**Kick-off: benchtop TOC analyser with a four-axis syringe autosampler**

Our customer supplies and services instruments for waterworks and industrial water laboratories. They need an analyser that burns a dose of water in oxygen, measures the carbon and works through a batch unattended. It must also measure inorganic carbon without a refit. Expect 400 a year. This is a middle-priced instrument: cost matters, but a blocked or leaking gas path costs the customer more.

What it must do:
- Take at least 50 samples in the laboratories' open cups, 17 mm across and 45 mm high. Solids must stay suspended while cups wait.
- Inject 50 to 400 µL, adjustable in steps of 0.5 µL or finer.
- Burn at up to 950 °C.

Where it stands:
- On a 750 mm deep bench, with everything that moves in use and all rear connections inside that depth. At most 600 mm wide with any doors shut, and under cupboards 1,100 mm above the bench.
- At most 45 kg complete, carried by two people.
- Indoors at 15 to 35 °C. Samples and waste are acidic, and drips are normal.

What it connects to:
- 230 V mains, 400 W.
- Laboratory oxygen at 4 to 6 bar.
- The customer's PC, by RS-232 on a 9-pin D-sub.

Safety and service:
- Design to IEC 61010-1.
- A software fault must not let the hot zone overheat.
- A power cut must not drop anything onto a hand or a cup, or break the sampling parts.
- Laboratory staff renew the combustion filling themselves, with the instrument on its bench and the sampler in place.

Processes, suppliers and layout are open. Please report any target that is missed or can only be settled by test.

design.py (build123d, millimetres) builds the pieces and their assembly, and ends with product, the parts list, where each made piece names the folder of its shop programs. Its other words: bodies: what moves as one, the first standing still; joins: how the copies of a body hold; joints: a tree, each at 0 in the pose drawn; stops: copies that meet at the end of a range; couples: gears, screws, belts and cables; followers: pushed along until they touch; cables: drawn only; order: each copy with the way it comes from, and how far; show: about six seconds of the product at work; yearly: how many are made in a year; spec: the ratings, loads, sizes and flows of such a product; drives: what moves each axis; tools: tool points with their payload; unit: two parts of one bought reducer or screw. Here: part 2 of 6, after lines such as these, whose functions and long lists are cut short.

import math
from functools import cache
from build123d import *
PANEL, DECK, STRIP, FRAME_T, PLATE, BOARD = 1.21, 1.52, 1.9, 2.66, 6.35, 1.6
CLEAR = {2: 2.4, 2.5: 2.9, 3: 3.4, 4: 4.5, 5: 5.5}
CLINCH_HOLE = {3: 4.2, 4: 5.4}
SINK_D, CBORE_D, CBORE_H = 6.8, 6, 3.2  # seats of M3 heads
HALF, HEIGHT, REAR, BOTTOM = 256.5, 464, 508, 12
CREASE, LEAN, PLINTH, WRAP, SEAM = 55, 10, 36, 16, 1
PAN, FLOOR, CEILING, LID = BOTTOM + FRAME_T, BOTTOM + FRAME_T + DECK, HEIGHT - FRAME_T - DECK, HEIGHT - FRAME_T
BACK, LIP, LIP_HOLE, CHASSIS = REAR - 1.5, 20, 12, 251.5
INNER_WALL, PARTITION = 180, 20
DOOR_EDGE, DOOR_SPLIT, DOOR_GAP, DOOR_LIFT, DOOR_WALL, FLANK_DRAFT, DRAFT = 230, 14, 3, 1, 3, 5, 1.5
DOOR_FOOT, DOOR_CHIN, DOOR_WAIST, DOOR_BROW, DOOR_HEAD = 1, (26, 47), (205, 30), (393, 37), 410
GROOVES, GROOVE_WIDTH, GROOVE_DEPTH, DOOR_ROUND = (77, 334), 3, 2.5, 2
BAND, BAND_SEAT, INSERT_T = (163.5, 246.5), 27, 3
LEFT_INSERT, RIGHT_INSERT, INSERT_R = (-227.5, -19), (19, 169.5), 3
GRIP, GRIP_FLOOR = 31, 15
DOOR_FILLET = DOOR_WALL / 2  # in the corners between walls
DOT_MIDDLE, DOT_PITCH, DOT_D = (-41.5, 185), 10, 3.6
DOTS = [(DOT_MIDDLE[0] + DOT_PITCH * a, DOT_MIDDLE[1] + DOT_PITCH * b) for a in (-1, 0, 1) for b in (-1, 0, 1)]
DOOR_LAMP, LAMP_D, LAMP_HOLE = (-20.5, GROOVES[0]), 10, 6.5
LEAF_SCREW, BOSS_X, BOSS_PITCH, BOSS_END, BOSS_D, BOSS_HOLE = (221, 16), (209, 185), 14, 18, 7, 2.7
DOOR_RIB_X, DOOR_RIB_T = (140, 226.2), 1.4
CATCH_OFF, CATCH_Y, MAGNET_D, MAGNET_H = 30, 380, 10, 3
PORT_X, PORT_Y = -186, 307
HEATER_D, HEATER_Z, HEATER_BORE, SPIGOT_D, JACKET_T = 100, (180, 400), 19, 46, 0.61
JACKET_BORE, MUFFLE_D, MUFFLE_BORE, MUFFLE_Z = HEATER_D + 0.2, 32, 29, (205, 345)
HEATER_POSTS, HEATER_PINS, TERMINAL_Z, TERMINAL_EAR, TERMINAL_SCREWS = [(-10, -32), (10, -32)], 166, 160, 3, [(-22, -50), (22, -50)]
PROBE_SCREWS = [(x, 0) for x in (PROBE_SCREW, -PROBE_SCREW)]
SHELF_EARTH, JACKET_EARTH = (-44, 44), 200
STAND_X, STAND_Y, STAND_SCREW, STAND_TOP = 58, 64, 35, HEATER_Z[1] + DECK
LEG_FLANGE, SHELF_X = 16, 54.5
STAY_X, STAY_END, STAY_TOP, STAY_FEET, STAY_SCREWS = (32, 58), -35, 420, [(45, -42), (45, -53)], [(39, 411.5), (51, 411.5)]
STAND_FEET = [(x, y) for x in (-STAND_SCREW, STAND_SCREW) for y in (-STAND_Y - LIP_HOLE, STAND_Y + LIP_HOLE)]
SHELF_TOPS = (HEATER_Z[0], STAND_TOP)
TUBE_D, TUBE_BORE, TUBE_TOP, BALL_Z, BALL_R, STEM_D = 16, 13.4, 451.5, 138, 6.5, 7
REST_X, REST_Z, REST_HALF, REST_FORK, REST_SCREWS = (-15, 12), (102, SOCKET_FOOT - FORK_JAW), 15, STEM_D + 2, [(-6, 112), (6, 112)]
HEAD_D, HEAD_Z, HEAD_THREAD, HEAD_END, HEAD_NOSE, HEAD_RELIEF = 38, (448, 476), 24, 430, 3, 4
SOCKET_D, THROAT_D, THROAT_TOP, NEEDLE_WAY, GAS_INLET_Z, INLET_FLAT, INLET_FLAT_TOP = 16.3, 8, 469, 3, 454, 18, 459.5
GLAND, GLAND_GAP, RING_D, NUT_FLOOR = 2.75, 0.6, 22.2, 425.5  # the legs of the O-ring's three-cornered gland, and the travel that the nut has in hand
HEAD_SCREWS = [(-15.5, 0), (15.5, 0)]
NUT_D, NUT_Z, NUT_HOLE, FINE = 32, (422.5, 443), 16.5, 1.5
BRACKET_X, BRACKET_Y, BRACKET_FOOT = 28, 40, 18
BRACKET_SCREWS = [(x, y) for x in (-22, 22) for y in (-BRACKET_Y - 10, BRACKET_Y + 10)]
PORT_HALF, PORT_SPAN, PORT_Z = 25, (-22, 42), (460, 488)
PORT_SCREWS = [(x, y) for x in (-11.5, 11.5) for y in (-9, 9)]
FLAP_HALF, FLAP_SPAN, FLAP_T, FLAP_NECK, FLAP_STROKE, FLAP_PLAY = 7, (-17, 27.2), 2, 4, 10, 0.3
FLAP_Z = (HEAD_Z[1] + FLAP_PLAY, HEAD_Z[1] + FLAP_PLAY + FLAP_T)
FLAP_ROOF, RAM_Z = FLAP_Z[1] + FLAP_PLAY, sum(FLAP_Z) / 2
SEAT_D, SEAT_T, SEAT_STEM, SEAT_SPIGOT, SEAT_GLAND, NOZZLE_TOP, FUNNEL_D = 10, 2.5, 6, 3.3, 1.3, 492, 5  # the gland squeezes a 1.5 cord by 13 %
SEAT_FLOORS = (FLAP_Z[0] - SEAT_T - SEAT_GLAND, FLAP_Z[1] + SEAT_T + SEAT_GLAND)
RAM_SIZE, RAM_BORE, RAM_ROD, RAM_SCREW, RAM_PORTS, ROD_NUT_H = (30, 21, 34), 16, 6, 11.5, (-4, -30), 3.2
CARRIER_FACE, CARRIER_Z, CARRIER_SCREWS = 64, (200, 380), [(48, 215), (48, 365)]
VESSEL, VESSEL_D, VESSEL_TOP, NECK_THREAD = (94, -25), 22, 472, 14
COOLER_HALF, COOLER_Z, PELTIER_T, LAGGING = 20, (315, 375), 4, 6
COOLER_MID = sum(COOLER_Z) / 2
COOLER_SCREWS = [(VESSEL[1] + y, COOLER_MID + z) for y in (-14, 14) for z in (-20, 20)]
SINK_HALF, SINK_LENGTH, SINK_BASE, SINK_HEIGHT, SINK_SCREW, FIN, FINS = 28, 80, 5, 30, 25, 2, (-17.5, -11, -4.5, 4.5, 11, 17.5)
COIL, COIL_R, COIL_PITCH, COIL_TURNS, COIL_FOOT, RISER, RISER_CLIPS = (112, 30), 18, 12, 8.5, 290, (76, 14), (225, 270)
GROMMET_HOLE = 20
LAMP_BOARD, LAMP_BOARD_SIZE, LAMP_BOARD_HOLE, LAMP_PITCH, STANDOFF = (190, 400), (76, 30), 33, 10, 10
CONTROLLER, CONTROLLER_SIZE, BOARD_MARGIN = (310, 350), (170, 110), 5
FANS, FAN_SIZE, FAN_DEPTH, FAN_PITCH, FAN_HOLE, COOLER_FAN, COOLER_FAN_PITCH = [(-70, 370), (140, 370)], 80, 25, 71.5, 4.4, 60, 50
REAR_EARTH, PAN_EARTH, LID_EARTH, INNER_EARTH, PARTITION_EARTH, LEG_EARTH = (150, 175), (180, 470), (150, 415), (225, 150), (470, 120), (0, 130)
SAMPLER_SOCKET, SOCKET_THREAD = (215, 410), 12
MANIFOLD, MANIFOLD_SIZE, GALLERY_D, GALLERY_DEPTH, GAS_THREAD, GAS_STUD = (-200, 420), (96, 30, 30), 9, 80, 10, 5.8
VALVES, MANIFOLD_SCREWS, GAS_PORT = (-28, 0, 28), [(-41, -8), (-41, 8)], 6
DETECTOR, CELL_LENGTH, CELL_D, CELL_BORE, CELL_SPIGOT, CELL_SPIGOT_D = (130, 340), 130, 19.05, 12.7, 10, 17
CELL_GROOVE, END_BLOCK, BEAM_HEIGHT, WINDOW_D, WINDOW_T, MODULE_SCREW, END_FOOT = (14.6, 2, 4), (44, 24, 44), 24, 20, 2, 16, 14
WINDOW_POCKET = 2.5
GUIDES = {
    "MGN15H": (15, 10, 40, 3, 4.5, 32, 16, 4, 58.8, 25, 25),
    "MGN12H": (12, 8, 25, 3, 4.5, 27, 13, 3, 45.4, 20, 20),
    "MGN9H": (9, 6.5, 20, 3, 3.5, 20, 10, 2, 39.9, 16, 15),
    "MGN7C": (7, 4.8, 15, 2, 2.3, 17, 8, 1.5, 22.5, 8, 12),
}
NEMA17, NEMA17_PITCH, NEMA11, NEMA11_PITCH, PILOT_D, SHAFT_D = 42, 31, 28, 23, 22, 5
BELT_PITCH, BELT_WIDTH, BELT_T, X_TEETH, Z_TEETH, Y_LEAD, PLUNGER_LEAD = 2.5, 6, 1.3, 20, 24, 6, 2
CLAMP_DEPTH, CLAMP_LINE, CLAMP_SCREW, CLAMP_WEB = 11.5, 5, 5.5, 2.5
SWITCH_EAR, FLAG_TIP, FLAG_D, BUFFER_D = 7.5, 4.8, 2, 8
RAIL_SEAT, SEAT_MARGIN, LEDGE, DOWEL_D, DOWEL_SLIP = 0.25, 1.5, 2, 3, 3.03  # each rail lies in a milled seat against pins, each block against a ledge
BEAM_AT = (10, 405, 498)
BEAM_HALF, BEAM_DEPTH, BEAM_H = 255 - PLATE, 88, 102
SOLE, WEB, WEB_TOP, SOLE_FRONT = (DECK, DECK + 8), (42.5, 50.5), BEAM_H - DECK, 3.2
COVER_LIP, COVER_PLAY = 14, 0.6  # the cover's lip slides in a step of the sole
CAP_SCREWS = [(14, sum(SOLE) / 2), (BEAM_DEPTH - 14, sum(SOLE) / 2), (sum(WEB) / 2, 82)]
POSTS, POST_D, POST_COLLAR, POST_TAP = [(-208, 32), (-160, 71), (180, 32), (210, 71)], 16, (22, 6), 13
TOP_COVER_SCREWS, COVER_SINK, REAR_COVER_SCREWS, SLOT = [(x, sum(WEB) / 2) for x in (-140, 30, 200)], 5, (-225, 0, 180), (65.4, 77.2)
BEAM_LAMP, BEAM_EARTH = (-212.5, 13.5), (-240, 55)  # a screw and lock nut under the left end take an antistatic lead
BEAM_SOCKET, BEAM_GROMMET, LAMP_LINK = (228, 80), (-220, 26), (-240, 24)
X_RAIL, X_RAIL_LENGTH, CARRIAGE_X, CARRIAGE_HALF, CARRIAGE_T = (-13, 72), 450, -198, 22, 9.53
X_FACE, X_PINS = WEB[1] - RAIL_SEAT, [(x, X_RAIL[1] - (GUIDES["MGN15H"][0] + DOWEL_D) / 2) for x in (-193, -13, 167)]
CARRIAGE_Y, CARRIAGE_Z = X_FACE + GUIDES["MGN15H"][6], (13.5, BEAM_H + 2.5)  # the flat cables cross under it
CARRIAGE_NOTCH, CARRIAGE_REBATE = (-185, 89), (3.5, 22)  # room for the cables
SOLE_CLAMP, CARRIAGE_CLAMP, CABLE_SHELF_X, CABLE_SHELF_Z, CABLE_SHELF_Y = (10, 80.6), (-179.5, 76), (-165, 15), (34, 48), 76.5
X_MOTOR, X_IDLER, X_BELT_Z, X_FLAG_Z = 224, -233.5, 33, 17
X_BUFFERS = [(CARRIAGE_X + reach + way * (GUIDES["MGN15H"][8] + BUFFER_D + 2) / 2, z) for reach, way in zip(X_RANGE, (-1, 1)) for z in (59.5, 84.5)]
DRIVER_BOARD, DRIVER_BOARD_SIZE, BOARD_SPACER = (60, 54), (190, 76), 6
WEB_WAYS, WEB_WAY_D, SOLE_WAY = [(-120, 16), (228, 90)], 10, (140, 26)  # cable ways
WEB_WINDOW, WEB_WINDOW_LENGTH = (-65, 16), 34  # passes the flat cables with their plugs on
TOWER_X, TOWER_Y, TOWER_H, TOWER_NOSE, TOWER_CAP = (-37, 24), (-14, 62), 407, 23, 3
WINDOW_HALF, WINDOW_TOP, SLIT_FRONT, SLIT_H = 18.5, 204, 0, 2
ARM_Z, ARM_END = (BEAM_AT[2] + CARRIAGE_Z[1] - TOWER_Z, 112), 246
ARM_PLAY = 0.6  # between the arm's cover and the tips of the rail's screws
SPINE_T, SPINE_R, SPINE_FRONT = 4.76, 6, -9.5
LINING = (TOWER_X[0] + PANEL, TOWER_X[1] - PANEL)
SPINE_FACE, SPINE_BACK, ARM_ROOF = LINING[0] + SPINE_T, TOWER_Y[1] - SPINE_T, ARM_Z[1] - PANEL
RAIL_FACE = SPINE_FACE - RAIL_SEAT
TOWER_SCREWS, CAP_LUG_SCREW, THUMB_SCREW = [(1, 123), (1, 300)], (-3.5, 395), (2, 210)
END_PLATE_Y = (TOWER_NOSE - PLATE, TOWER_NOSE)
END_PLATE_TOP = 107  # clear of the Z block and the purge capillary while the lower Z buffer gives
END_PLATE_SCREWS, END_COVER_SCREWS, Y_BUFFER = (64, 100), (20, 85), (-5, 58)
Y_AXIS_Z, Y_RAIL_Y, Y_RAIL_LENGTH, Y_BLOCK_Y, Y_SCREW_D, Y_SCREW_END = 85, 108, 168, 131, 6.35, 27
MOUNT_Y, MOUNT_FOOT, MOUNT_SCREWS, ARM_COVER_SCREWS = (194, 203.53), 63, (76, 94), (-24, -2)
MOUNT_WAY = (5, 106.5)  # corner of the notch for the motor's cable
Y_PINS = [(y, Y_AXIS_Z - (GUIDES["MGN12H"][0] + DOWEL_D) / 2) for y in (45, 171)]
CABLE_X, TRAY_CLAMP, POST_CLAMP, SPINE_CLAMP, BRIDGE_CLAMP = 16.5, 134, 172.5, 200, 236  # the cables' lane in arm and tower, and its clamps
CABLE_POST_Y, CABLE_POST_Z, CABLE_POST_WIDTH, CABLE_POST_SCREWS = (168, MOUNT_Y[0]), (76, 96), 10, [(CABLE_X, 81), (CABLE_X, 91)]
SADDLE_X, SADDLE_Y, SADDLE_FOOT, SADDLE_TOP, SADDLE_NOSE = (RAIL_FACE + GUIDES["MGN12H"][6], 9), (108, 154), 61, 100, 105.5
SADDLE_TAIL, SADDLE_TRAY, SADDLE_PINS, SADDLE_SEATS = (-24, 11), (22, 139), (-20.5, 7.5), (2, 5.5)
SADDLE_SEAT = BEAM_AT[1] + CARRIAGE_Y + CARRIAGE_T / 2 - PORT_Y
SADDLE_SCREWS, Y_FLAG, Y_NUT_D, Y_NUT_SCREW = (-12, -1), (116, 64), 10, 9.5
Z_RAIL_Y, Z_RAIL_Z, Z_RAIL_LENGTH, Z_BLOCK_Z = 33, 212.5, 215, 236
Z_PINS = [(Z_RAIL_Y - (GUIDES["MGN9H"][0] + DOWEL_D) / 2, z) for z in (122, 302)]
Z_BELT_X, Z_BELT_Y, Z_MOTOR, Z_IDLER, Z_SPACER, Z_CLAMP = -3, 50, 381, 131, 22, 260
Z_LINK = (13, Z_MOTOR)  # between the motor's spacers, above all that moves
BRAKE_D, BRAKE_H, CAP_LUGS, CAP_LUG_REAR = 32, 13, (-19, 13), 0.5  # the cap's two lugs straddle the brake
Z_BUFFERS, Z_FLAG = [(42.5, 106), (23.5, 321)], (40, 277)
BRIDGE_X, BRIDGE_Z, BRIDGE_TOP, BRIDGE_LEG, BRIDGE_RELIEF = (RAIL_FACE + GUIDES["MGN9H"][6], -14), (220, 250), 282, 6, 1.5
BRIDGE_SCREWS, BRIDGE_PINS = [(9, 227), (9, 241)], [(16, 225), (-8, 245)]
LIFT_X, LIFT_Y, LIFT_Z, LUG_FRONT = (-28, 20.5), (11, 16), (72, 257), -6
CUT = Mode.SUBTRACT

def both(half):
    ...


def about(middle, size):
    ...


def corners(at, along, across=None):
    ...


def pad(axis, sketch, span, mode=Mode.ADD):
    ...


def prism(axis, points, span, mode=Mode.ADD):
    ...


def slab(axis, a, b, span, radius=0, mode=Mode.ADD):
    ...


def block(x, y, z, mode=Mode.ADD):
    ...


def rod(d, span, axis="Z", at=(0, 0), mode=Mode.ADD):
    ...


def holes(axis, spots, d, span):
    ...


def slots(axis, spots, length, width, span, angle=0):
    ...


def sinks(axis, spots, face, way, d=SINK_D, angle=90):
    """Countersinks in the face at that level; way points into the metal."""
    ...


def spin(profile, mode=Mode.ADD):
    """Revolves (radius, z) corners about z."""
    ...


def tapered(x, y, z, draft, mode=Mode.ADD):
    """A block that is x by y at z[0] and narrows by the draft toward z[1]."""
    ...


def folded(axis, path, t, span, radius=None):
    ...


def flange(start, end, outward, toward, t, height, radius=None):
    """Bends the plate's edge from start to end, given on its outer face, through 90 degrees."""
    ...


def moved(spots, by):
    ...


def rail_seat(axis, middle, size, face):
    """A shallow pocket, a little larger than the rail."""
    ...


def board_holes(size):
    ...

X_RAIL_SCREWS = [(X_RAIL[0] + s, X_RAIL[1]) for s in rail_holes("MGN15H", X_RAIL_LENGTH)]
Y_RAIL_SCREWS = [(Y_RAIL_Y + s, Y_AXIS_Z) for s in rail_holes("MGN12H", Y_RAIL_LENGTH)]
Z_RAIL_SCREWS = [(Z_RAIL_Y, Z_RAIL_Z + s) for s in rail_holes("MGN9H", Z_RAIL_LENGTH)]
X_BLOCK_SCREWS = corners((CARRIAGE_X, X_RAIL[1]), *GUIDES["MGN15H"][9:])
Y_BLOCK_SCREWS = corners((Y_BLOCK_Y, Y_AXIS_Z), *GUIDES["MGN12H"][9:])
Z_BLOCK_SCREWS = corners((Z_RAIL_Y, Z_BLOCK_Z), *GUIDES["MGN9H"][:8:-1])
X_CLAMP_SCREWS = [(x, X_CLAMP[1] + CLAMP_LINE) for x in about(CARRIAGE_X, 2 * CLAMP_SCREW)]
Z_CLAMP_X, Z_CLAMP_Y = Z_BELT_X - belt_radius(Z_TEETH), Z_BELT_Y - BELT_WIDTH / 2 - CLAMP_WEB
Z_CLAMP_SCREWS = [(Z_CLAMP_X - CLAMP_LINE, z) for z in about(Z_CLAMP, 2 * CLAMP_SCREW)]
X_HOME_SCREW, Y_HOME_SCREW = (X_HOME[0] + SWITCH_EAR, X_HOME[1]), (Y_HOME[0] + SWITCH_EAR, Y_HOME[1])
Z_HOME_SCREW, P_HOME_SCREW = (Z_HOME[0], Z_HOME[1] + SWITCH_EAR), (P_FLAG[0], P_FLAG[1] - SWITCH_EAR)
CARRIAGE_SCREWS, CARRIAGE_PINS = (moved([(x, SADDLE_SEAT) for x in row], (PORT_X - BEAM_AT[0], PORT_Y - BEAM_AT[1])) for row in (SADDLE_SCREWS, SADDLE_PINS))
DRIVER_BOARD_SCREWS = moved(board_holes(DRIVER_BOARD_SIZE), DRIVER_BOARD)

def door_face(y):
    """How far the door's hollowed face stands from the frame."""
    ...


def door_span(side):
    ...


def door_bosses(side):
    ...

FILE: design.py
def door_body(side, wall):
    """The door's plain outer body, or, a wall further in, the room behind it."""
    (x0, x1), lean = door_span(side), math.tan(math.radians(FLANK_DRAFT))
    high = 50
    with BuildPart() as body:
        with BuildSketch() as side_view:
            with BuildLine():
                Polyline((DOOR_CHIN[0] + wall * 0.7, door_face(DOOR_CHIN[0] + wall * 0.7) - wall), (DOOR_FOOT + wall * 1.15, DOOR_LIFT), (DOOR_HEAD - wall * 1.1, DOOR_LIFT), (DOOR_BROW[0] - wall * 0.65, door_face(DOOR_BROW[0] - wall * 0.65) - wall))
                ThreePointArc(*[(y, door_face(y) - wall) for y in (DOOR_CHIN[0] + wall * 0.7, DOOR_WAIST[0], DOOR_BROW[0] - wall * 0.65)])
            make_face()
        pad("X", side_view.sketch, (x0, x1))
        prism("Y", [(x0 + wall, DOOR_LIFT), (x1 - wall, DOOR_LIFT), (x1 - wall - high * lean, DOOR_LIFT + high), (x0 + wall + high * lean, DOOR_LIFT + high)], (0, DOOR_HEAD + 1), Mode.INTERSECT)
    return body.part


def door_recesses(side, wall, band):
    """Cuts the two grooves and the insert's seat."""
    x0, x1 = door_span(side)
    for y in GROOVES:
        root, half = door_face(y) - GROOVE_DEPTH - wall, GROOVE_WIDTH / 2 + 0.8 * wall
        prism("X", [(y - half + 0.3, root), (y + half - 0.3, root), (y + half + 0.3, root + 2 * GROOVE_DEPTH), (y - half - 0.3, root + 2 * GROOVE_DEPTH)], both(HALF), CUT)
    tapered((x0 - 9, x1 + 9 if side < 0 else RIGHT_INSERT[1] + 0.5 + wall), band, (BAND_SEAT + 6, BAND_SEAT - wall), DRAFT, CUT)


def door_grip(side, wall, band, top):
    """The drafted pocket for the fingers, with its floor rounded into its walls."""
    x0, x1 = door_span(side)
    with BuildPart() as grip:
        tapered((-GRIP - wall, x1 + 9) if side < 0 else (x0 - 9, GRIP + wall), band, (top, GRIP_FLOOR - wall), DRAFT)
        fillet(grip.edges().group_by(Axis.Z)[0] if wall else grip.edges() - grip.edges().group_by(Axis.Z)[-1], DOOR_FILLET + wall)
    return grip.part


def ridges(part):
    """The sharp edges that stand out of a body."""
    sides = {}
    for face in part.faces():
        for edge in face.edges():
            sides.setdefault(edge, []).append(face.normal_at(edge @ 0.5))
    return [edge for edge, (a, b) in sides.items() if a.get_angle(b) > 10 and not part.is_inside(edge @ 0.5 + (a - b).normalized() * 0.05)]


def door_room(side):
    """The room behind the door; each corner between two walls is rounded with half the wall"""
    band = (BAND[0] - DOOR_WALL, BAND[1] + DOOR_WALL)
    with BuildPart() as room:
        add(door_body(side, DOOR_WALL))
        door_recesses(side, DOOR_WALL, band)
        add(door_grip(side, DOOR_WALL, band, BAND_SEAT + 6), mode=CUT)
        fillet([edge for edge in ridges(room.part) if edge.center().Z > DOOR_LIFT + 1], DOOR_FILLET)
    return room.part


LAMP_SEAT = door_face(DOOR_LAMP[1]) - 1.3


def door_skin(side):
    """The outer body with its grooves, band, grip and lamp's seat recessed."""
    with BuildPart() as skin:
        add(door_body(side, 0))
        fillet([edge for edge in skin.edges() if edge.center().Z > DOOR_LIFT + 1], DOOR_ROUND)
        door_recesses(side, 0, (BAND[0] - 0.5, BAND[1] + 0.5))
        add(door_grip(side, 0, (BAND[0] + 0.5, BAND[1] - 0.5), BAND_SEAT + 1), mode=CUT)
        if side < 0:
            holes("Z", [DOOR_LAMP], LAMP_D + 0.4, (LAMP_SEAT, LAMP_SEAT + 4))
    return skin.part


def post(at, d, z, mode=Mode.ADD):
    """A drafted boss that is d across at z[0] and grows toward z[1]; one that is cut narrows."""
    grow = (z[1] - z[0]) * math.tan(math.radians(0.7)) * (1 if mode == Mode.ADD else -1)
    with Locations(*[(x, y, z[0]) for x, y in at]):
        Cone(d / 2, d / 2 + grow, z[1] - z[0], align=(Align.CENTER, Align.CENTER, Align.MIN), mode=mode)


def door_rib(side, y):
    """Ties a pair of bosses to the door's face and flank"""
    root, (inner, outer) = door_face(y) - 2, (side * x for x in DOOR_RIB_X)
    tip, foot = DOOR_RIB_T / 2, DOOR_RIB_T / 2 + (root - BOSS_END) * math.tan(math.radians(0.7))
    with BuildPart() as rib:
        prism("Y", [(inner, root), (side * (BOSS_X[1] - BOSS_D), BOSS_END), (outer, BOSS_END), (outer, root)], about(y, BOSS_D))
        prism("X", [(y - tip, BOSS_END), (y + tip, BOSS_END), (y + foot, root), (y - foot, root)], (inner, outer), Mode.INTERSECT)
    return rib.part


def door(side):
    with BuildPart() as shell:
        add(door_skin(side))
        add(door_room(side), mode=CUT)
        # Bosses for the catches' spears and the magnet
        for _, y in door_bosses(side)[:: len(BOSS_X)]:
            add(door_rib(side, y))
        for x, y in door_bosses(side):
            post([(x, y)], BOSS_D, (BOSS_END, door_face(y) - 2))
            post([(x, y)], BOSS_HOLE, (BOSS_END, door_face(y) - DOOR_WALL - 0.5), CUT)
        catch = [(DOOR_SPLIT + side * CATCH_OFF, CATCH_Y)]
        post(catch, MAGNET_D + 3, (DOOR_LIFT, door_face(CATCH_Y) - 2))
        post(catch, MAGNET_D + 0.2, (DOOR_LIFT, MAGNET_H), CUT)
        post(catch, MAGNET_D - 1, (MAGNET_H, door_face(CATCH_Y) - DOOR_WALL - 0.7), CUT)
    return shell.part


def make_left_door():
    with BuildPart() as left:
        add(door(-1))
        holes("Z", [DOOR_LAMP], LAMP_HOLE, (LAMP_SEAT - 2 * DOOR_WALL, LAMP_SEAT))
    return left.part


def make_right_door():
    with BuildPart() as right:
        add(door(1))
    return right.part


def make_left_insert():
    with BuildPart() as insert:
        slab("Z", LEFT_INSERT, BAND, (0, INSERT_T), 1)
        sinks("Z", DOTS, INSERT_T, -1, DOT_D)
    return insert.part


def make_right_insert():
    with BuildPart() as insert:
        (inner, outer), (low, high) = RIGHT_INSERT, BAND
        prism("Z", [(inner, low, 1.5), (outer, low, INSERT_R), (outer, high, INSERT_R), (inner, high, 1.5)], (0, INSERT_T))
    return insert.part


# ================================================================ Furnace, ports and cooler
@cache
def make_furnace_leg():
    with BuildPart() as leg:
        edge, low = STAND_X - 2 * DECK, FLOOR + 2 * DECK
        block(both(edge), (STAND_Y - DECK, STAND_Y), (low, STAND_TOP))
        flange((-SHELF_X, STAND_Y - DECK, low), (SHELF_X, STAND_Y - DECK, low), (0, 0, -1), (0, 1, 0), DECK, LIP + DECK)
        for side in (-1, 1):
            flange((side * edge, STAND_Y, low + 2), (side * edge, STAND_Y, STAND_TOP), (side, 0, 0), (0, -1, 0), DECK, LEG_FLANGE)
        holes("Z", [spot for spot in STAND_FEET if spot[1] > 0], CLEAR[3], (FLOOR, FLOOR + DECK))
        holes("Y", [(x, z - LIP_HOLE) for x in both(STAND_SCREW) for z in SHELF_TOPS], CLEAR[3], (STAND_Y - DECK, STAND_Y))
        holes("Y", [(way * x, z) for x, z in CARRIER_SCREWS for way in (-1, 1)], CLINCH_HOLE[3], (STAND_Y - DECK, STAND_Y))
        holes("Y", [LEG_EARTH], 4, (STAND_Y - DECK, STAND_Y))
        slots("Y", REST_SCREWS, 8, CLEAR[3], (STAND_Y - DECK, STAND_Y), 90)
    return leg.part


def make_tube_rest():
    """Bridges the legs and is set up against the fork clamp, so that the tube's weight and thrust never reach the coil's glass leg."""
    with BuildPart() as rest:
        (back, tip), (low, top), bend = REST_X, REST_Z, 2 * DECK
        end = STAND_Y - DECK - bend
        block((back, back + DECK), both(end), (low, top - bend))
        flange((back, -REST_HALF, top - bend), (back, REST_HALF, top - bend), (0, 0, 1), (1, 0, 0), DECK, tip - back)
        for side in (-1, 1):
            flange((back, side * end, low), (back, side * end, top - bend), (0, side, 0), (1, 0, 0), DECK, tip - back)
        slots("Z", [(tip, 0)], 2 * tip + REST_FORK, REST_FORK, (top - DECK, top))
        holes("Y", REST_SCREWS, CLINCH_HOLE[3], both(STAND_Y))
    return rest.part


@cache
def make_furnace_shelf():
    with BuildPart() as shelf:
        half = STAND_Y - DECK
        folded("X", [(half, -LIP), (half, 0), (-half, 0), (-half, -LIP)], DECK, both(SHELF_X))
        holes("Y", [(x, -LIP_HOLE) for x in both(STAND_SCREW)], CLINCH_HOLE[3], both(STAND_Y))
        holes("Z", [(0, 0)], SPIGOT_D + 0.5, (-DECK, 0))
        holes("Z", HEATER_POSTS, 8.5, (-DECK, 0))
        holes("Z", sorted({*BRACKET_SCREWS, *TERMINAL_SCREWS, *PROBE_SCREWS, *STAY_FEET}), CLINCH_HOLE[3], (-DECK, 0))
        holes("Z", [SHELF_EARTH], 4, (-DECK, 0))
    return shelf.part


STAY_FRONT = INNER_WALL + DECK - PORT_Y


def make_furnace_stay():
    """Ties the top of the stand to the inner wall, just under the lid."""
    with BuildPart() as stay:
        folded("X", [(STAY_FRONT, STAY_TOP), (STAY_FRONT, STAND_TOP), (STAY_END, STAND_TOP)], DECK, STAY_X)
        slots("Z", STAY_FEET, 6, CLEAR[3], (STAND_TOP, STAND_TOP + DECK), 90)
        holes("Y", STAY_SCREWS, CLINCH_HOLE[3], (STAY_FRONT, STAY_FRONT + DECK))
    return stay.part


def make_furnace_jacket():
    with BuildPart() as jacket:
        rod(JACKET_BORE + 2 * JACKET_T, (0, HEATER_Z[1] - HEATER_Z[0]))
        rod(JACKET_BORE, (0, HEATER_Z[1] - HEATER_Z[0]), mode=CUT)
    return jacket.part


def make_head_bracket():
    with BuildPart() as bracket:
        top, foot, tip = HEAD_Z[0], STAND_TOP + STRIP, BRACKET_Y + BRACKET_FOOT
        folded("X", [(tip, foot), (BRACKET_Y, foot), (BRACKET_Y, top), (-BRACKET_Y, top), (-BRACKET_Y, foot), (-tip, foot)], STRIP, both(BRACKET_X))
        holes("Z", BRACKET_SCREWS, CLEAR[3], (STAND_TOP, foot))
        holes("Z", [(0, 0)], HEAD_THREAD + 0.4, (top - STRIP, top))
        holes("Z", HEAD_SCREWS, CLEAR[3], (top - STRIP, top))
    return bracket.part


def make_furnace_head():
    with BuildPart() as head:
        (seat_z, top), nose, r = HEAD_Z, HEAD_END + HEAD_NOSE, HEAD_THREAD / 2
        spin([(0, HEAD_END), (r - 1, HEAD_END), (r - 1, nose), (r, nose + 1), (r, seat_z - HEAD_RELIEF), (r - 1.1, seat_z - HEAD_RELIEF), (r - 1.1, seat_z),
              (HEAD_D / 2, seat_z), (HEAD_D / 2, top - 0.5), (HEAD_D / 2 - 0.5, top), (0, top)])
        rod(SOCKET_D, (HEAD_END, TUBE_TOP), mode=CUT)
        rod(THROAT_D, (TUBE_TOP, THROAT_TOP), mode=CUT)
        rod(SEAT_STEM + 0.1, (THROAT_TOP, top), mode=CUT)
        rod(SEAT_D + 0.1, (SEAT_FLOORS[0], top), mode=CUT)
        block(both(HEAD_D / 2), (-HEAD_D / 2, -INLET_FLAT), (seat_z, INLET_FLAT_TOP), CUT)  # for the fitting's sealing ring
        holes("Y", [(0, GAS_INLET_Z)], 5, (-INLET_FLAT, 8 - INLET_FLAT))
        holes("Y", [(0, GAS_INLET_Z)], 2.5, (-HEAD_D / 2, 0))
        holes("Z", HEAD_SCREWS, 3, (seat_z, seat_z + 7))
        holes("Z", PORT_SCREWS, 3, (top - 9.5, top))
    return head.part


def make_union_nut():
    """Tightened by hand; its knurl is left off here"""
    with BuildPart() as nut:
        r, (foot, top) = NUT_D / 2, NUT_Z
        spin([(0, foot), (r - 0.8, foot), (r, foot + 0.8), (r, top - 0.8), (r - 0.8, top), (0, top)])
        rod(NUT_HOLE, NUT_Z, mode=CUT)
        rod(HEAD_THREAD - FINE, (NUT_FLOOR, top), mode=CUT)
        rod(HEAD_THREAD, (HEAD_END, top), mode=CUT)
    return nut.part


RING_TOP, CONE_D, CONE_FOOT = HEAD_END - GLAND_GAP, TUBE_D + 2 * (GLAND - GLAND_GAP), HEAD_END - GLAND + (SOCKET_D - TUBE_D) / 2
TUBE_SEAL_Z = HEAD_END - GLAND * (1 - math.sqrt(0.5))


def make_pressure_ring():
    """The nut drives its cone against the O-ring, which it squeezes by 19 % onto the tube and the head's nose; it never lands on the nose."""
    with BuildPart() as ring:
        r, bore = RING_D / 2, SOCKET_D / 2
        spin([(bore, NUT_FLOOR), (r, NUT_FLOOR), (r, RING_TOP - 0.3), (r - 0.3, RING_TOP), (CONE_D / 2, RING_TOP), (bore, CONE_FOOT)])
    return ring.part


def make_port_block():
    """The white block on the lid; it is screwed metal to metal on the head, and carries the flap's cylinder."""
    with BuildPart() as port:
        (foot, top), rear = PORT_Z, PORT_SPAN[1]
        slab("Z", both(PORT_HALF), PORT_SPAN, PORT_Z, 3)
        # Rooms for the head, the flap and the rod's nuts
        rod(HEAD_D + 0.3, (foot, HEAD_Z[1]), mode=CUT)
        slab("Z", both(FLAP_HALF + 0.2), (FLAP_SPAN[0] - 1.5, rear + 3), (foot, FLAP_ROOF), 2.5, CUT)
        slab("Z", both(4.5), (FLAP_SPAN[1] - FLAP_NECK - ROD_NUT_H - 1, rear + 3), (foot, RAM_Z + 4.2), 2.5, CUT)
        rod(SEAT_D + 0.1, (FLAP_ROOF, SEAT_FLOORS[1]), mode=CUT)
        rod(SEAT_STEM + 0.1, PORT_Z, mode=CUT)
        holes("Z", PORT_SCREWS, CLEAR[3], PORT_Z)
        holes("Z", PORT_SCREWS, CBORE_D, (top - CBORE_H, top))
        holes("Y", [(x, RAM_Z) for x in both(RAM_SCREW)], 3, (rear - 9, rear))
    return port.part


def make_flap_seat():
    """The flap slides on PTFE only; a resting O-ring under the collar seals it and presses it up with 15 N."""
    with BuildPart() as lower:
        bore, stem, r, face = NEEDLE_WAY / 2, SEAT_STEM / 2, SEAT_D / 2, FLAP_Z[0]
        foot = face - SEAT_T - SEAT_SPIGOT
        spin([(bore, foot), (stem - 0.3, foot), (stem, foot + 0.3), (stem, face - SEAT_T), (r, face - SEAT_T), (r, face - 0.3), (r - 0.3, face), (bore, face)])
    return lower.part


def make_port_nozzle():
    """The flap's upper seat; the needle's seal lands on the narrow lip round its funnel."""
    with BuildPart() as upper:
        bore, stem, r, face = NEEDLE_WAY / 2, SEAT_STEM / 2, SEAT_D / 2, FLAP_Z[1]
        spin([(bore, face), (r - 0.3, face), (r, face + 0.3), (r, face + SEAT_T), (stem, face + SEAT_T), (stem, NOZZLE_TOP), (bore, NOZZLE_TOP)])
        sinks("Z", [(0, 0)], NOZZLE_TOP, -1, FUNNEL_D)
    return upper.part


def make_port_flap():
    """Ground and polished; it lies in the rod's axis, with its neck between two nuts."""
    with BuildPart() as flap:
        neck, way = FLAP_SPAN[1] - FLAP_NECK, [(0, -FLAP_STROKE)]
        slab("Z", both(FLAP_HALF), FLAP_SPAN, FLAP_Z, 2)
        block(both(4.3), (neck - ROD_NUT_H - 0.8, neck), FLAP_Z, CUT)
        block(both(2.1), (neck, FLAP_SPAN[1]), FLAP_Z, CUT)
        holes("Z", way, NEEDLE_WAY + 0.4, FLAP_Z)
        for face, inward in zip(FLAP_Z, (1, -1)):
            sinks("Z", way, face, inward, NEEDLE_WAY + 1)
    return flap.part


def make_carrier_plate():
    with BuildPart() as plate:
        half, tip = STAND_Y + DECK, CARRIER_SCREWS[0][0] - 8
        folded("Z", [(tip, -half), (CARRIER_FACE, -half), (CARRIER_FACE, half), (tip, half)], DECK, CARRIER_Z)
        holes("Y", CARRIER_SCREWS, CLEAR[3], both(half))
        holes("X", COOLER_SCREWS, CLEAR[3], (CARRIER_FACE - DECK, CARRIER_FACE))
        holes("X", [(RISER[1], z) for z in RISER_CLIPS], CLINCH_HOLE[3], (CARRIER_FACE - DECK, CARRIER_FACE))
    return plate.part


def make_cooling_block():
    """About the vessel's axis, level with the Peltier element's middle."""
    with BuildPart() as cooler:
        height = (COOLER_Z[0] - COOLER_MID, COOLER_Z[1] - COOLER_MID)
        block(both(COOLER_HALF), both(COOLER_HALF), height)
        rod(VESSEL_D + 0.2, height, mode=CUT)
        holes("X", moved(COOLER_SCREWS, (-VESSEL[1], -COOLER_MID)), 3, (-COOLER_HALF, -COOLER_HALF + 7.5))
        holes("X", [(0, z) for z in both(SINK_SCREW)], 3, (COOLER_HALF - 7, COOLER_HALF))
        holes("Y", [(0, 0)], 4, (-COOLER_HALF, 0))
    return cooler.part


def sink_profile():
    """(y, z) of the heat sink's extrusion; the two outer ribs take the fan's screws."""
    points = [(-SINK_HALF, 0), (SINK_HALF, 0), (SINK_HALF, SINK_HEIGHT), (SINK_HALF - 6, SINK_HEIGHT), (SINK_HALF - 6, SINK_BASE)]
    for y in FINS[::-1]:
        points += [(y + FIN / 2, SINK_BASE), (y + FIN / 2, SINK_HEIGHT), (y - FIN / 2, SINK_HEIGHT), (y - FIN / 2, SINK_BASE)]
    return points + [(6 - SINK_HALF, SINK_BASE), (6 - SINK_HALF, SINK_HEIGHT), (-SINK_HALF, SINK_HEIGHT)]


def make_heat_sink():
    with BuildPart() as sink:
        prism("X", sink_profile(), both(SINK_LENGTH / 2))
        holes("Z", [(x, 0) for x in both(SINK_SCREW)], CLEAR[3], (0, SINK_BASE))
        holes("Z", corners((0, 0), COOLER_FAN_PITCH), 3, (SINK_HEIGHT - 8, SINK_HEIGHT))
    return sink.part


# ================================================================ Gas box and infrared detector
def make_gas_manifold():
    """Carries oxygen at 4 bar: it is degreased and anodised after milling, and stays capped until its valves go in."""
    with BuildPart() as manifold:
        length, width, height = MANIFOLD_SIZE
        slab("Z", both(length / 2), both(width / 2), (0, height), 2)
        holes("X", [(0, height / 2)], GALLERY_D, (length / 2 - GALLERY_DEPTH, length / 2))
        holes("X", [(0, height / 2)], GAS_THREAD, (length / 2 - 10, length / 2))
        holes("Z", [(x, 0) for x in VALVES], GAS_THREAD, (height - 9, height))
        holes("Z", [(x, 0) for x in VALVES], 4, (height / 2, height))
        holes("Z", MANIFOLD_SCREWS, 4, (0, 10))
    return manifold.part


def make_infrared_cell():
    with BuildPart() as cell:
        end, r, (root, wide, back) = CELL_LENGTH / 2, CELL_SPIGOT_D / 2 - 0.03, CELL_GROOVE
        half = [(CELL_D / 2, end - CELL_SPIGOT), (r, end - CELL_SPIGOT), (r, end - back - wide / 2), (root / 2, end - back - wide / 2), (root / 2, end - back + wide / 2),
                (r, end - back + wide / 2), (r, end - 0.5), (r - 0.5, end), (CELL_BORE / 2, end)]
        spin(half + [(radius, -z) for radius, z in half[::-1]])
    return cell.part


@cache
def make_cell_block():
    """The cell enters at y = 0; the window is glued in a pocket of the far face, clear of the source or sensor."""
    with BuildPart() as end:
        width, depth, height = END_BLOCK
        slab("Y", both(width / 2), (0, height), (0, depth), 2)
        axis = [(0, BEAM_HEIGHT)]
        holes("Y", axis, CELL_BORE, (0, depth))
        holes("Y", axis, CELL_SPIGOT_D, (0, CELL_SPIGOT + 0.3))
        holes("Y", axis, WINDOW_D + 0.2, (depth - WINDOW_POCKET, depth))
        holes("Y", [(x, BEAM_HEIGHT) for x in both(MODULE_SCREW)], 3, (depth - 8, depth))
        holes("Z", [(0, depth - 8)], 5, (height - 8, height))
        holes("Z", [(0, depth - 8)], 2.5, (BEAM_HEIGHT, height))
        holes("Z", [(x, depth / 2) for x in both(END_FOOT)], 4, (0, 10))
    return end.part


# ================================================================ Circuit boards
def circuit_board(size, spots):
    with BuildPart() as board:
        slab("Z", both(size[0] / 2), both(size[1] / 2), (0, BOARD), 2)
        holes("Z", spots, 3.2, (0, BOARD))
    return board.part


def make_controller_board():
    return circuit_board(CONTROLLER_SIZE, board_holes(CONTROLLER_SIZE))


def make_driver_board():
    return circuit_board(DRIVER_BOARD_SIZE, board_holes(DRIVER_BOARD_SIZE))


def make_lamp_board():
    return circuit_board(LAMP_BOARD_SIZE, [(x, 0) for x in both(LAMP_BOARD_HOLE)])


# ================================================================ Beam and X axis
def beam_section():
    """(y, z) of the extrusion: a sole and an upright web"""
    rear, step, raised = BEAM_DEPTH - DECK, COVER_LIP + 2, SOLE[0] + COVER_PLAY
    return [(SOLE_FRONT, raised), (step, raised), (step, SOLE[0]), (rear, SOLE[0]), (rear, SOLE[1]), (WEB[1], SOLE[1]), (WEB[1], WEB_TOP), (WEB[0], WEB_TOP), (WEB[0], SOLE[1]), (SOLE_FRONT, SOLE[1])]

def make_beam_profile():
    with BuildPart() as beam:
        prism("X", beam_section(), both(BEAM_HALF))
        motor = (X_MOTOR, X_BELT_Z)
        rail_seat("Y", X_RAIL, (X_RAIL_LENGTH, GUIDES["MGN15H"][0]), X_FACE)
        holes("Y", X_PINS, DOWEL_D, WEB)
        holes("Y", [*X_RAIL_SCREWS, *X_BUFFERS, X_HOME_SCREW, *DRIVER_BOARD_SCREWS], 3, WEB)
        holes("Y", [motor], PILOT_D + 0.5, WEB)
        holes("Y", corners(motor, NEMA17_PITCH), CLEAR[3], WEB)
        slots("Y", [(X_IDLER, X_BELT_Z)], 10, 5.2, WEB)
        holes("Y", WEB_WAYS, WEB_WAY_D, WEB)
        slots("Y", [WEB_WINDOW], WEB_WINDOW_LENGTH, WEB_WAY_D, WEB)
        holes("Z", POSTS, CLEAR[5], SOLE)
        holes("Z", [LAMP_LINK, SOLE_CLAMP, BEAM_EARTH], 3, SOLE)
        holes("Z", TOP_COVER_SCREWS, 2.5, (WEB_TOP - 8.5, WEB_TOP))
        holes("Z", [SOLE_WAY], 8, SOLE)
        holes("Y", [(x, sum(SOLE) / 2) for x in REAR_COVER_SCREWS], 3, (BEAM_DEPTH - DECK - 9, BEAM_DEPTH))
        for way in (-1, 1):
            holes("X", CAP_SCREWS, 3, (way * BEAM_HALF, way * (BEAM_HALF - 8.2)))
    return beam.part


def beam_cap(outside):
    with BuildPart() as cap:
        slab("X", (0, BEAM_DEPTH), (0, BEAM_H), (0, PLATE), 2 * DECK)
        holes("X", CAP_SCREWS, CLEAR[3], (0, PLATE))
        sinks("X", CAP_SCREWS, outside, -1 if outside else 1)
    return cap.part


def make_left_beam_cap():
    return beam_cap(0)


def make_right_beam_cap():
    return beam_cap(PLATE)


def make_beam_cover():
    """With the left cap off and the lamp unplugged behind it, it slides out along the beam and bares the driver board and the front posts' screws."""
    with BuildPart() as cover:
        folded("X", [(SLOT[0], BEAM_H), (0, BEAM_H), (0, 0), (COVER_LIP, 0)], DECK, both(BEAM_HALF - SEAM))
        holes("Y", [BEAM_LAMP], LAMP_HOLE, (0, DECK))
        holes("Z", TOP_COVER_SCREWS, CLEAR[2.5], (WEB_TOP, BEAM_H))
        sinks("Z", TOP_COVER_SCREWS, BEAM_H, -1, COVER_SINK)  # the arm passes over these heads
    return cover.part


def make_beam_back():
    """With the front cover it leaves a slot on top for the carriage"""
    with BuildPart() as cover:
        folded("X", [(BEAM_DEPTH, 0), (BEAM_DEPTH, BEAM_H), (SLOT[1], BEAM_H)], DECK, both(BEAM_HALF - SEAM))
        holes("Y", [(x, sum(SOLE) / 2) for x in REAR_COVER_SCREWS], CLEAR[3], (BEAM_DEPTH - DECK, BEAM_DEPTH))
        holes("Y", [BEAM_SOCKET], SOCKET_THREAD + 0.2, (BEAM_DEPTH - DECK, BEAM_DEPTH))
        holes("Y", [BEAM_GROMMET], GROMMET_HOLE, (BEAM_DEPTH - DECK, BEAM_DEPTH))
    return cover.part


def make_cable_shelf():
    """The upper strand of the X loop lies on it"""
    with BuildPart() as shelf:
        (low, top), back = CABLE_SHELF_Z, BEAM_DEPTH - DECK
        folded("X", [(back, low), (back, top), (CABLE_SHELF_Y, top)], PANEL, CABLE_SHELF_X)
    return shelf.part


POST_H = BEAM_AT[2] + SOLE[0] - LID


@cache
def make_post():
    """Stays on the lid; the beam is screwed to it from above."""
    with BuildPart() as leg:
        r, collar, neck = POST_D / 2, POST_COLLAR[0] / 2, POST_H - POST_COLLAR[1]
        spin([(0, 0), (r - 0.5, 0), (r, 0.5), (r, neck), (collar, neck), (collar, POST_H - 0.5), (collar - 0.5, POST_H), (0, POST_H)])
        rod(5, (0, POST_TAP), mode=CUT)
        rod(5, (POST_H - POST_TAP, POST_H), mode=CUT)
    return leg.part


def make_carriage():
    """Hangs on the X block by a ledge and rises through the beam's slot"""
    with BuildPart() as carriage:
        front, rear = CARRIAGE_Y, CARRIAGE_Y + CARRIAGE_T
        thick, x, (foot, top) = (front, rear), about(CARRIAGE_X, 2 * CARRIAGE_HALF), CARRIAGE_Z
        shoulder = X_RAIL[1] + GUIDES["MGN15H"][5] / 2
        prism("Y", [(x[0], foot, 6), (x[1], foot, 6), (x[1], CARRIAGE_NOTCH[1]), (*CARRIAGE_NOTCH, 3.3), (CARRIAGE_NOTCH[0], top), (x[0], top)], thick)
        block((x[0], CARRIAGE_NOTCH[0]), (front - LEDGE, front), (shoulder, shoulder + 4))
        block(x, (rear - CARRIAGE_REBATE[0], rear), (foot, CARRIAGE_REBATE[1]), CUT)
        holes("Y", X_BLOCK_SCREWS, CLEAR[3], thick)
        holes("Y", X_BLOCK_SCREWS, CBORE_D, (rear - CBORE_H, rear))
        holes("Y", [*X_CLAMP_SCREWS, CARRIAGE_CLAMP], 3, thick)
        holes("Y", [(CARRIAGE_X, X_FLAG_Z)], FLAG_D, thick)
        holes("Z", CARRIAGE_SCREWS, 5, (top - 12, top))
        holes("Z", CARRIAGE_PINS, DOWEL_D, (top - 5, top))
    return carriage.part


@cache
def make_belt_clamp():
    """The belt slides edgewise into a toothed slot along x"""
    with BuildPart() as clamp:
        slab("Z", both(10), (-5, CLAMP_LINE + 4.6), (0, CLAMP_DEPTH), 1.5)
        block(both(10), both(BELT_T / 2 + 0.05), (CLAMP_WEB - 0.2, CLAMP_DEPTH), CUT)
        for k in range(-3, 5):
            x = (k - 0.5) * BELT_PITCH
            prism("Z", [(x - 0.6, -0.8), (x + 0.6, -0.8), (x + 0.4, -0.15), (x - 0.4, -0.15)], (CLAMP_WEB - 0.2, CLAMP_DEPTH - 1))
        screws = [(x, CLAMP_LINE) for x in both(CLAMP_SCREW)]
        holes("Z", screws, CLEAR[3], (0, CLAMP_DEPTH))
        holes("Z", screws, CBORE_D, (CLAMP_DEPTH - CBORE_H - 0.3, CLAMP_DEPTH))
    return clamp.part


# ================================================================ Arm, tower and Y axis
def make_saddle():
    """Dowelled to the carriage; it holds the Y block on a ledge, and the Y nut"""
    with BuildPart() as saddle:
        tail, ledge, foot = SADDLE_SEAT + 7, SADDLE_X[0] - LEDGE, (ARM_Z[0], SADDLE_FOOT)
        prism("Z", [(ledge, SADDLE_NOSE), (SADDLE_TRAY[0], SADDLE_NOSE, 2), (*SADDLE_TRAY, 2), (SADDLE_TAIL[1], SADDLE_TRAY[1], 6.5), (SADDLE_TAIL[1], tail),
                    (SADDLE_TAIL[0], tail), (SADDLE_TAIL[0], SADDLE_Y[1] + 10), (ledge, SADDLE_Y[1] + 3, 8)], foot)
        block(SADDLE_X, SADDLE_Y, (SADDLE_FOOT, SADDLE_TOP))
        block((ledge, SADDLE_X[0]), SADDLE_Y, (SADDLE_FOOT, Y_AXIS_Z - GUIDES["MGN12H"][5] / 2))
        holes("X", Y_BLOCK_SCREWS, CLEAR[3], SADDLE_X)
        holes("X", Y_BLOCK_SCREWS, CBORE_D, (SADDLE_X[1] - SADDLE_SEATS[1], SADDLE_X[1]))
        holes("Y", [(0, Y_AXIS_Z)], Y_NUT_D + 0.2, SADDLE_Y)
        holes("Y", [(0, z) for z in about(Y_AXIS_Z, 2 * Y_NUT_SCREW)], 3, (SADDLE_Y[0], SADDLE_Y[0] + 8.5))
        holes("X", [Y_FLAG], FLAG_D, (ledge, SADDLE_X[0] + 10))
        screws = [(x, SADDLE_SEAT) for x in SADDLE_SCREWS]
        holes("Z", screws, CLEAR[5], foot)
        holes("Z", screws, 10, (SADDLE_FOOT - SADDLE_SEATS[0], SADDLE_FOOT))
        holes("Z", [(x, SADDLE_SEAT) for x in SADDLE_PINS], DOWEL_SLIP, foot)
        holes("Z", [(CABLE_X, TRAY_CLAMP)], 3, foot)
    return saddle.part


def folded_spine():
    """One folded plate is the backbone of both arm and tower"""
    with BuildPart() as spine:
        web, bend, arm_top = (LINING[0], SPINE_FACE), TOWER_Y[1] - SPINE_R - SPINE_T, ARM_ROOF - PANEL - 0.5
        prism("X", [(SPINE_FRONT, 1), (TOWER_NOSE, 1), (TOWER_NOSE, ARM_Z[0] + 1, 2.5), (ARM_END - 30, ARM_Z[0] + 1, 4), (ARM_END - 30, arm_top, 4), (bend, arm_top, 2.5), (bend, TOWER_H), (SPINE_FRONT, TOWER_H)], web)
        flange((LINING[0], bend, ARM_Z[1] + 1), (LINING[0], bend, TOWER_H), (0, 1, 0), (1, 0, 0), SPINE_T, TOWER_X[1] - LINING[0], SPINE_R)
        holes("X", [*Y_RAIL_SCREWS, *Z_RAIL_SCREWS, *TOWER_SCREWS, *Z_BUFFERS, Y_HOME_SCREW, Z_HOME_SCREW], 3, web)
        holes("X", [THUMB_SCREW], 4, web)
        sunk = [(sum(END_PLATE_Y) / 2, z) for z in END_PLATE_SCREWS] + [(sum(MOUNT_Y) / 2, z) for z in MOUNT_SCREWS]
        holes("X", [*sunk, CAP_LUG_SCREW], CLEAR[3], web)
        sinks("X", sunk, LINING[0], 1)
        back = (SPINE_BACK, TOWER_Y[1])
        holes("Y", corners((Z_BELT_X, Z_MOTOR), NEMA17_PITCH), CLEAR[3], back)
        slots("Y", [(Z_BELT_X, Z_IDLER)], 10, 5.2, back, 90)
        holes("Y", Z_CLAMP_SCREWS, 6.5, back)  # the belt clamp's screws go in through these
        holes("Y", [(CABLE_X, SPINE_CLAMP), Z_LINK], 3, back)
    return spine.part


def make_arm_and_tower_spine():
    """Both rails' seats and pins are machined in one holding after the bend, so Z stands square to Y"""
    with BuildPart() as spine:
        add(folded_spine())
        holes("X", Y_PINS + Z_PINS, DOWEL_D, (LINING[0], SPINE_FACE))
        rail_seat("X", (Y_RAIL_Y, Y_AXIS_Z), (Y_RAIL_LENGTH, GUIDES["MGN12H"][0]), RAIL_FACE)
        rail_seat("X", (Z_RAIL_Y, Z_RAIL_Z), (GUIDES["MGN9H"][0], Z_RAIL_LENGTH), RAIL_FACE)
    return spine.part


def make_end_plate():
    with BuildPart() as plate:
        x, middle = (SPINE_FACE, LINING[1]), sum(END_PLATE_Y) / 2
        block(x, END_PLATE_Y, (1, END_PLATE_TOP))
        holes("X", [(middle, z) for z in END_PLATE_SCREWS], 3, (x[0], x[0] + 10))
        holes("X", [(middle, z) for z in END_COVER_SCREWS], 3, (x[1] - 9, x[1]))
        holes("Y", [Y_BUFFER], CLEAR[3], END_PLATE_Y)
        sinks("Y", [Y_BUFFER], END_PLATE_Y[0], 1)
    return plate.part


def make_motor_mount():
    """Holds the Y motor and the arm's cover"""
    with BuildPart() as mount:
        x, middle = (SPINE_FACE, LINING[1]), sum(MOUNT_Y) / 2
        prism("Y", [(x[0], MOUNT_FOOT), (x[1], MOUNT_FOOT), (x[1], MOUNT_WAY[1], 2), (*MOUNT_WAY, 3.5), (MOUNT_WAY[0], ARM_ROOF), (x[0], ARM_ROOF)], MOUNT_Y)
        holes("Y", [(0, Y_AXIS_Z)], PILOT_D + 0.1, MOUNT_Y)
        screws = corners((0, Y_AXIS_Z), NEMA17_PITCH)
        holes("Y", screws, CLEAR[3], MOUNT_Y)
        holes("Y", screws, CBORE_D, (MOUNT_Y[0], MOUNT_Y[0] + CBORE_H))
        holes("X", [(middle, z) for z in MOUNT_SCREWS], 3, (x[0], x[0] + 10))
        holes("Z", [(s, middle) for s in ARM_COVER_SCREWS], 3, (ARM_ROOF - 7.5, ARM_ROOF))
        holes("Y", CABLE_POST_SCREWS, CLEAR[3], MOUNT_Y)
        sinks("Y", CABLE_POST_SCREWS, MOUNT_Y[1], -1)
    return mount.part


def make_cable_post():
    """Holds the clamp at the arm's end of the Y loop"""
    with BuildPart() as holder:
        block(about(CABLE_X, CABLE_POST_WIDTH), CABLE_POST_Y, CABLE_POST_Z)
        holes("Y", CABLE_POST_SCREWS, 3, (CABLE_POST_Y[1] - 9, CABLE_POST_Y[1]))
        holes("Z", [(CABLE_X, POST_CLAMP)], 3, (CABLE_POST_Z[1] - 7.5, CABLE_POST_Z[1]))
    return holder.part


def make_arm_cover():
    with BuildPart() as cover:
        (x0, x1), (foot, top), bend = (TOWER_X[0] - ARM_PLAY, TOWER_X[1]), ARM_Z, 2 * PANEL
        folded("Y", [(x1, foot), (x1, top), (x0, top), (x0, foot)], PANEL, (TOWER_NOSE + 0.5, ARM_END - bend))
        block((x0, x1), (TOWER_NOSE, TOWER_Y[1] + 0.5), (top - bend, top), CUT)
        flange((x0 + bend + 0.3, ARM_END - bend, top), (x1 - bend - 0.3, ARM_END - bend, top), (0, 1, 0), (0, 0, -1), PANEL, top - foot)
        holes("Z", [(s, sum(MOUNT_Y) / 2) for s in ARM_COVER_SCREWS], CLEAR[3], (ARM_ROOF, top))
    return cover.part


def make_tower_cover():
    with BuildPart() as cover:
        (x0, x1), (front, back) = TOWER_X, TOWER_Y
        folded("Z", [(x0, back), (x0, front), (x1, front), (x1, SPINE_BACK - 0.3)], PANEL, (0, TOWER_H))
        block(TOWER_X, (TOWER_NOSE, back), (0, ARM_Z[1] + 0.5), CUT)
        block((x0, LINING[0]), (SLIT_FRONT, back), (ARM_Z[1] + 0.5, ARM_Z[1] + 0.5 + SLIT_H), CUT)
        slab("Y", both(WINDOW_HALF), (-10, WINDOW_TOP), (front, front + PANEL), 2.5, CUT)
        holes("X", [*TOWER_SCREWS, CAP_LUG_SCREW], CLEAR[3], (x0, LINING[0]))
        holes("X", [THUMB_SCREW], CLEAR[4], (x0, LINING[0]))
        holes("X", [CAP_LUG_SCREW, *[(sum(END_PLATE_Y) / 2, z) for z in END_COVER_SCREWS]], CLEAR[3], (LINING[1], x1))
    return cover.part


def make_tower_cap():
    with BuildPart() as cap:
        slab("Z", TOWER_X, TOWER_Y, (TOWER_H, TOWER_H + TOWER_CAP), 2 * PANEL)
        for lug in ((SPINE_FACE, CAP_LUGS[0]), (CAP_LUGS[1], LINING[1])):
            slab("Z", lug, (SPINE_FRONT, CAP_LUG_REAR), (CAP_LUG_SCREW[1] - 5, TOWER_H), 1)
            holes("X", [CAP_LUG_SCREW], 3, lug)
    return cap.part


# ================================================================ Lift, plunger drive and needle guide
def make_lift_bridge():
    """Ties the carrier to the Z block and the belt"""
    with BuildPart() as bridge:
        (low, high), front = BRIDGE_Z, LIFT_Y[1]
        prism("X", [(front, low), (Z_CLAMP_Y, low, 2), (Z_CLAMP_Y, BRIDGE_TOP, 2), (28, BRIDGE_TOP, 2), (28, high, 6.5), (front, high)], BRIDGE_X)
        block((BRIDGE_X[1], LIFT_X[1]), (front, front + BRIDGE_LEG), BRIDGE_Z)
        block((BRIDGE_X[0] - LEDGE, BRIDGE_X[0]), (front, Z_RAIL_Y - GUIDES["MGN9H"][5] / 2), BRIDGE_Z)
        block((BRIDGE_X[0], BRIDGE_X[0] + BRIDGE_RELIEF), (front, Z_CLAMP_Y), (Z_FLAG[1] - 6, BRIDGE_TOP), CUT)  # passes the home switch
        holes("Y", [(CABLE_X, BRIDGE_CLAMP)], 3, (front, front + BRIDGE_LEG))
        holes("X", Z_BLOCK_SCREWS, CLEAR[3], BRIDGE_X)
        holes("X", [Z_FLAG], FLAG_D, BRIDGE_X)
        holes("Y", BRIDGE_SCREWS, CLEAR[3], (front, front + BRIDGE_LEG))
        sinks("Y", BRIDGE_SCREWS, front + BRIDGE_LEG, -1)
        holes("Y", BRIDGE_PINS, DOWEL_SLIP, (front, front + BRIDGE_LEG))
        holes("Y", Z_CLAMP_SCREWS, 3, (Z_CLAMP_Y - 10.5, Z_CLAMP_Y))
    return bridge.part
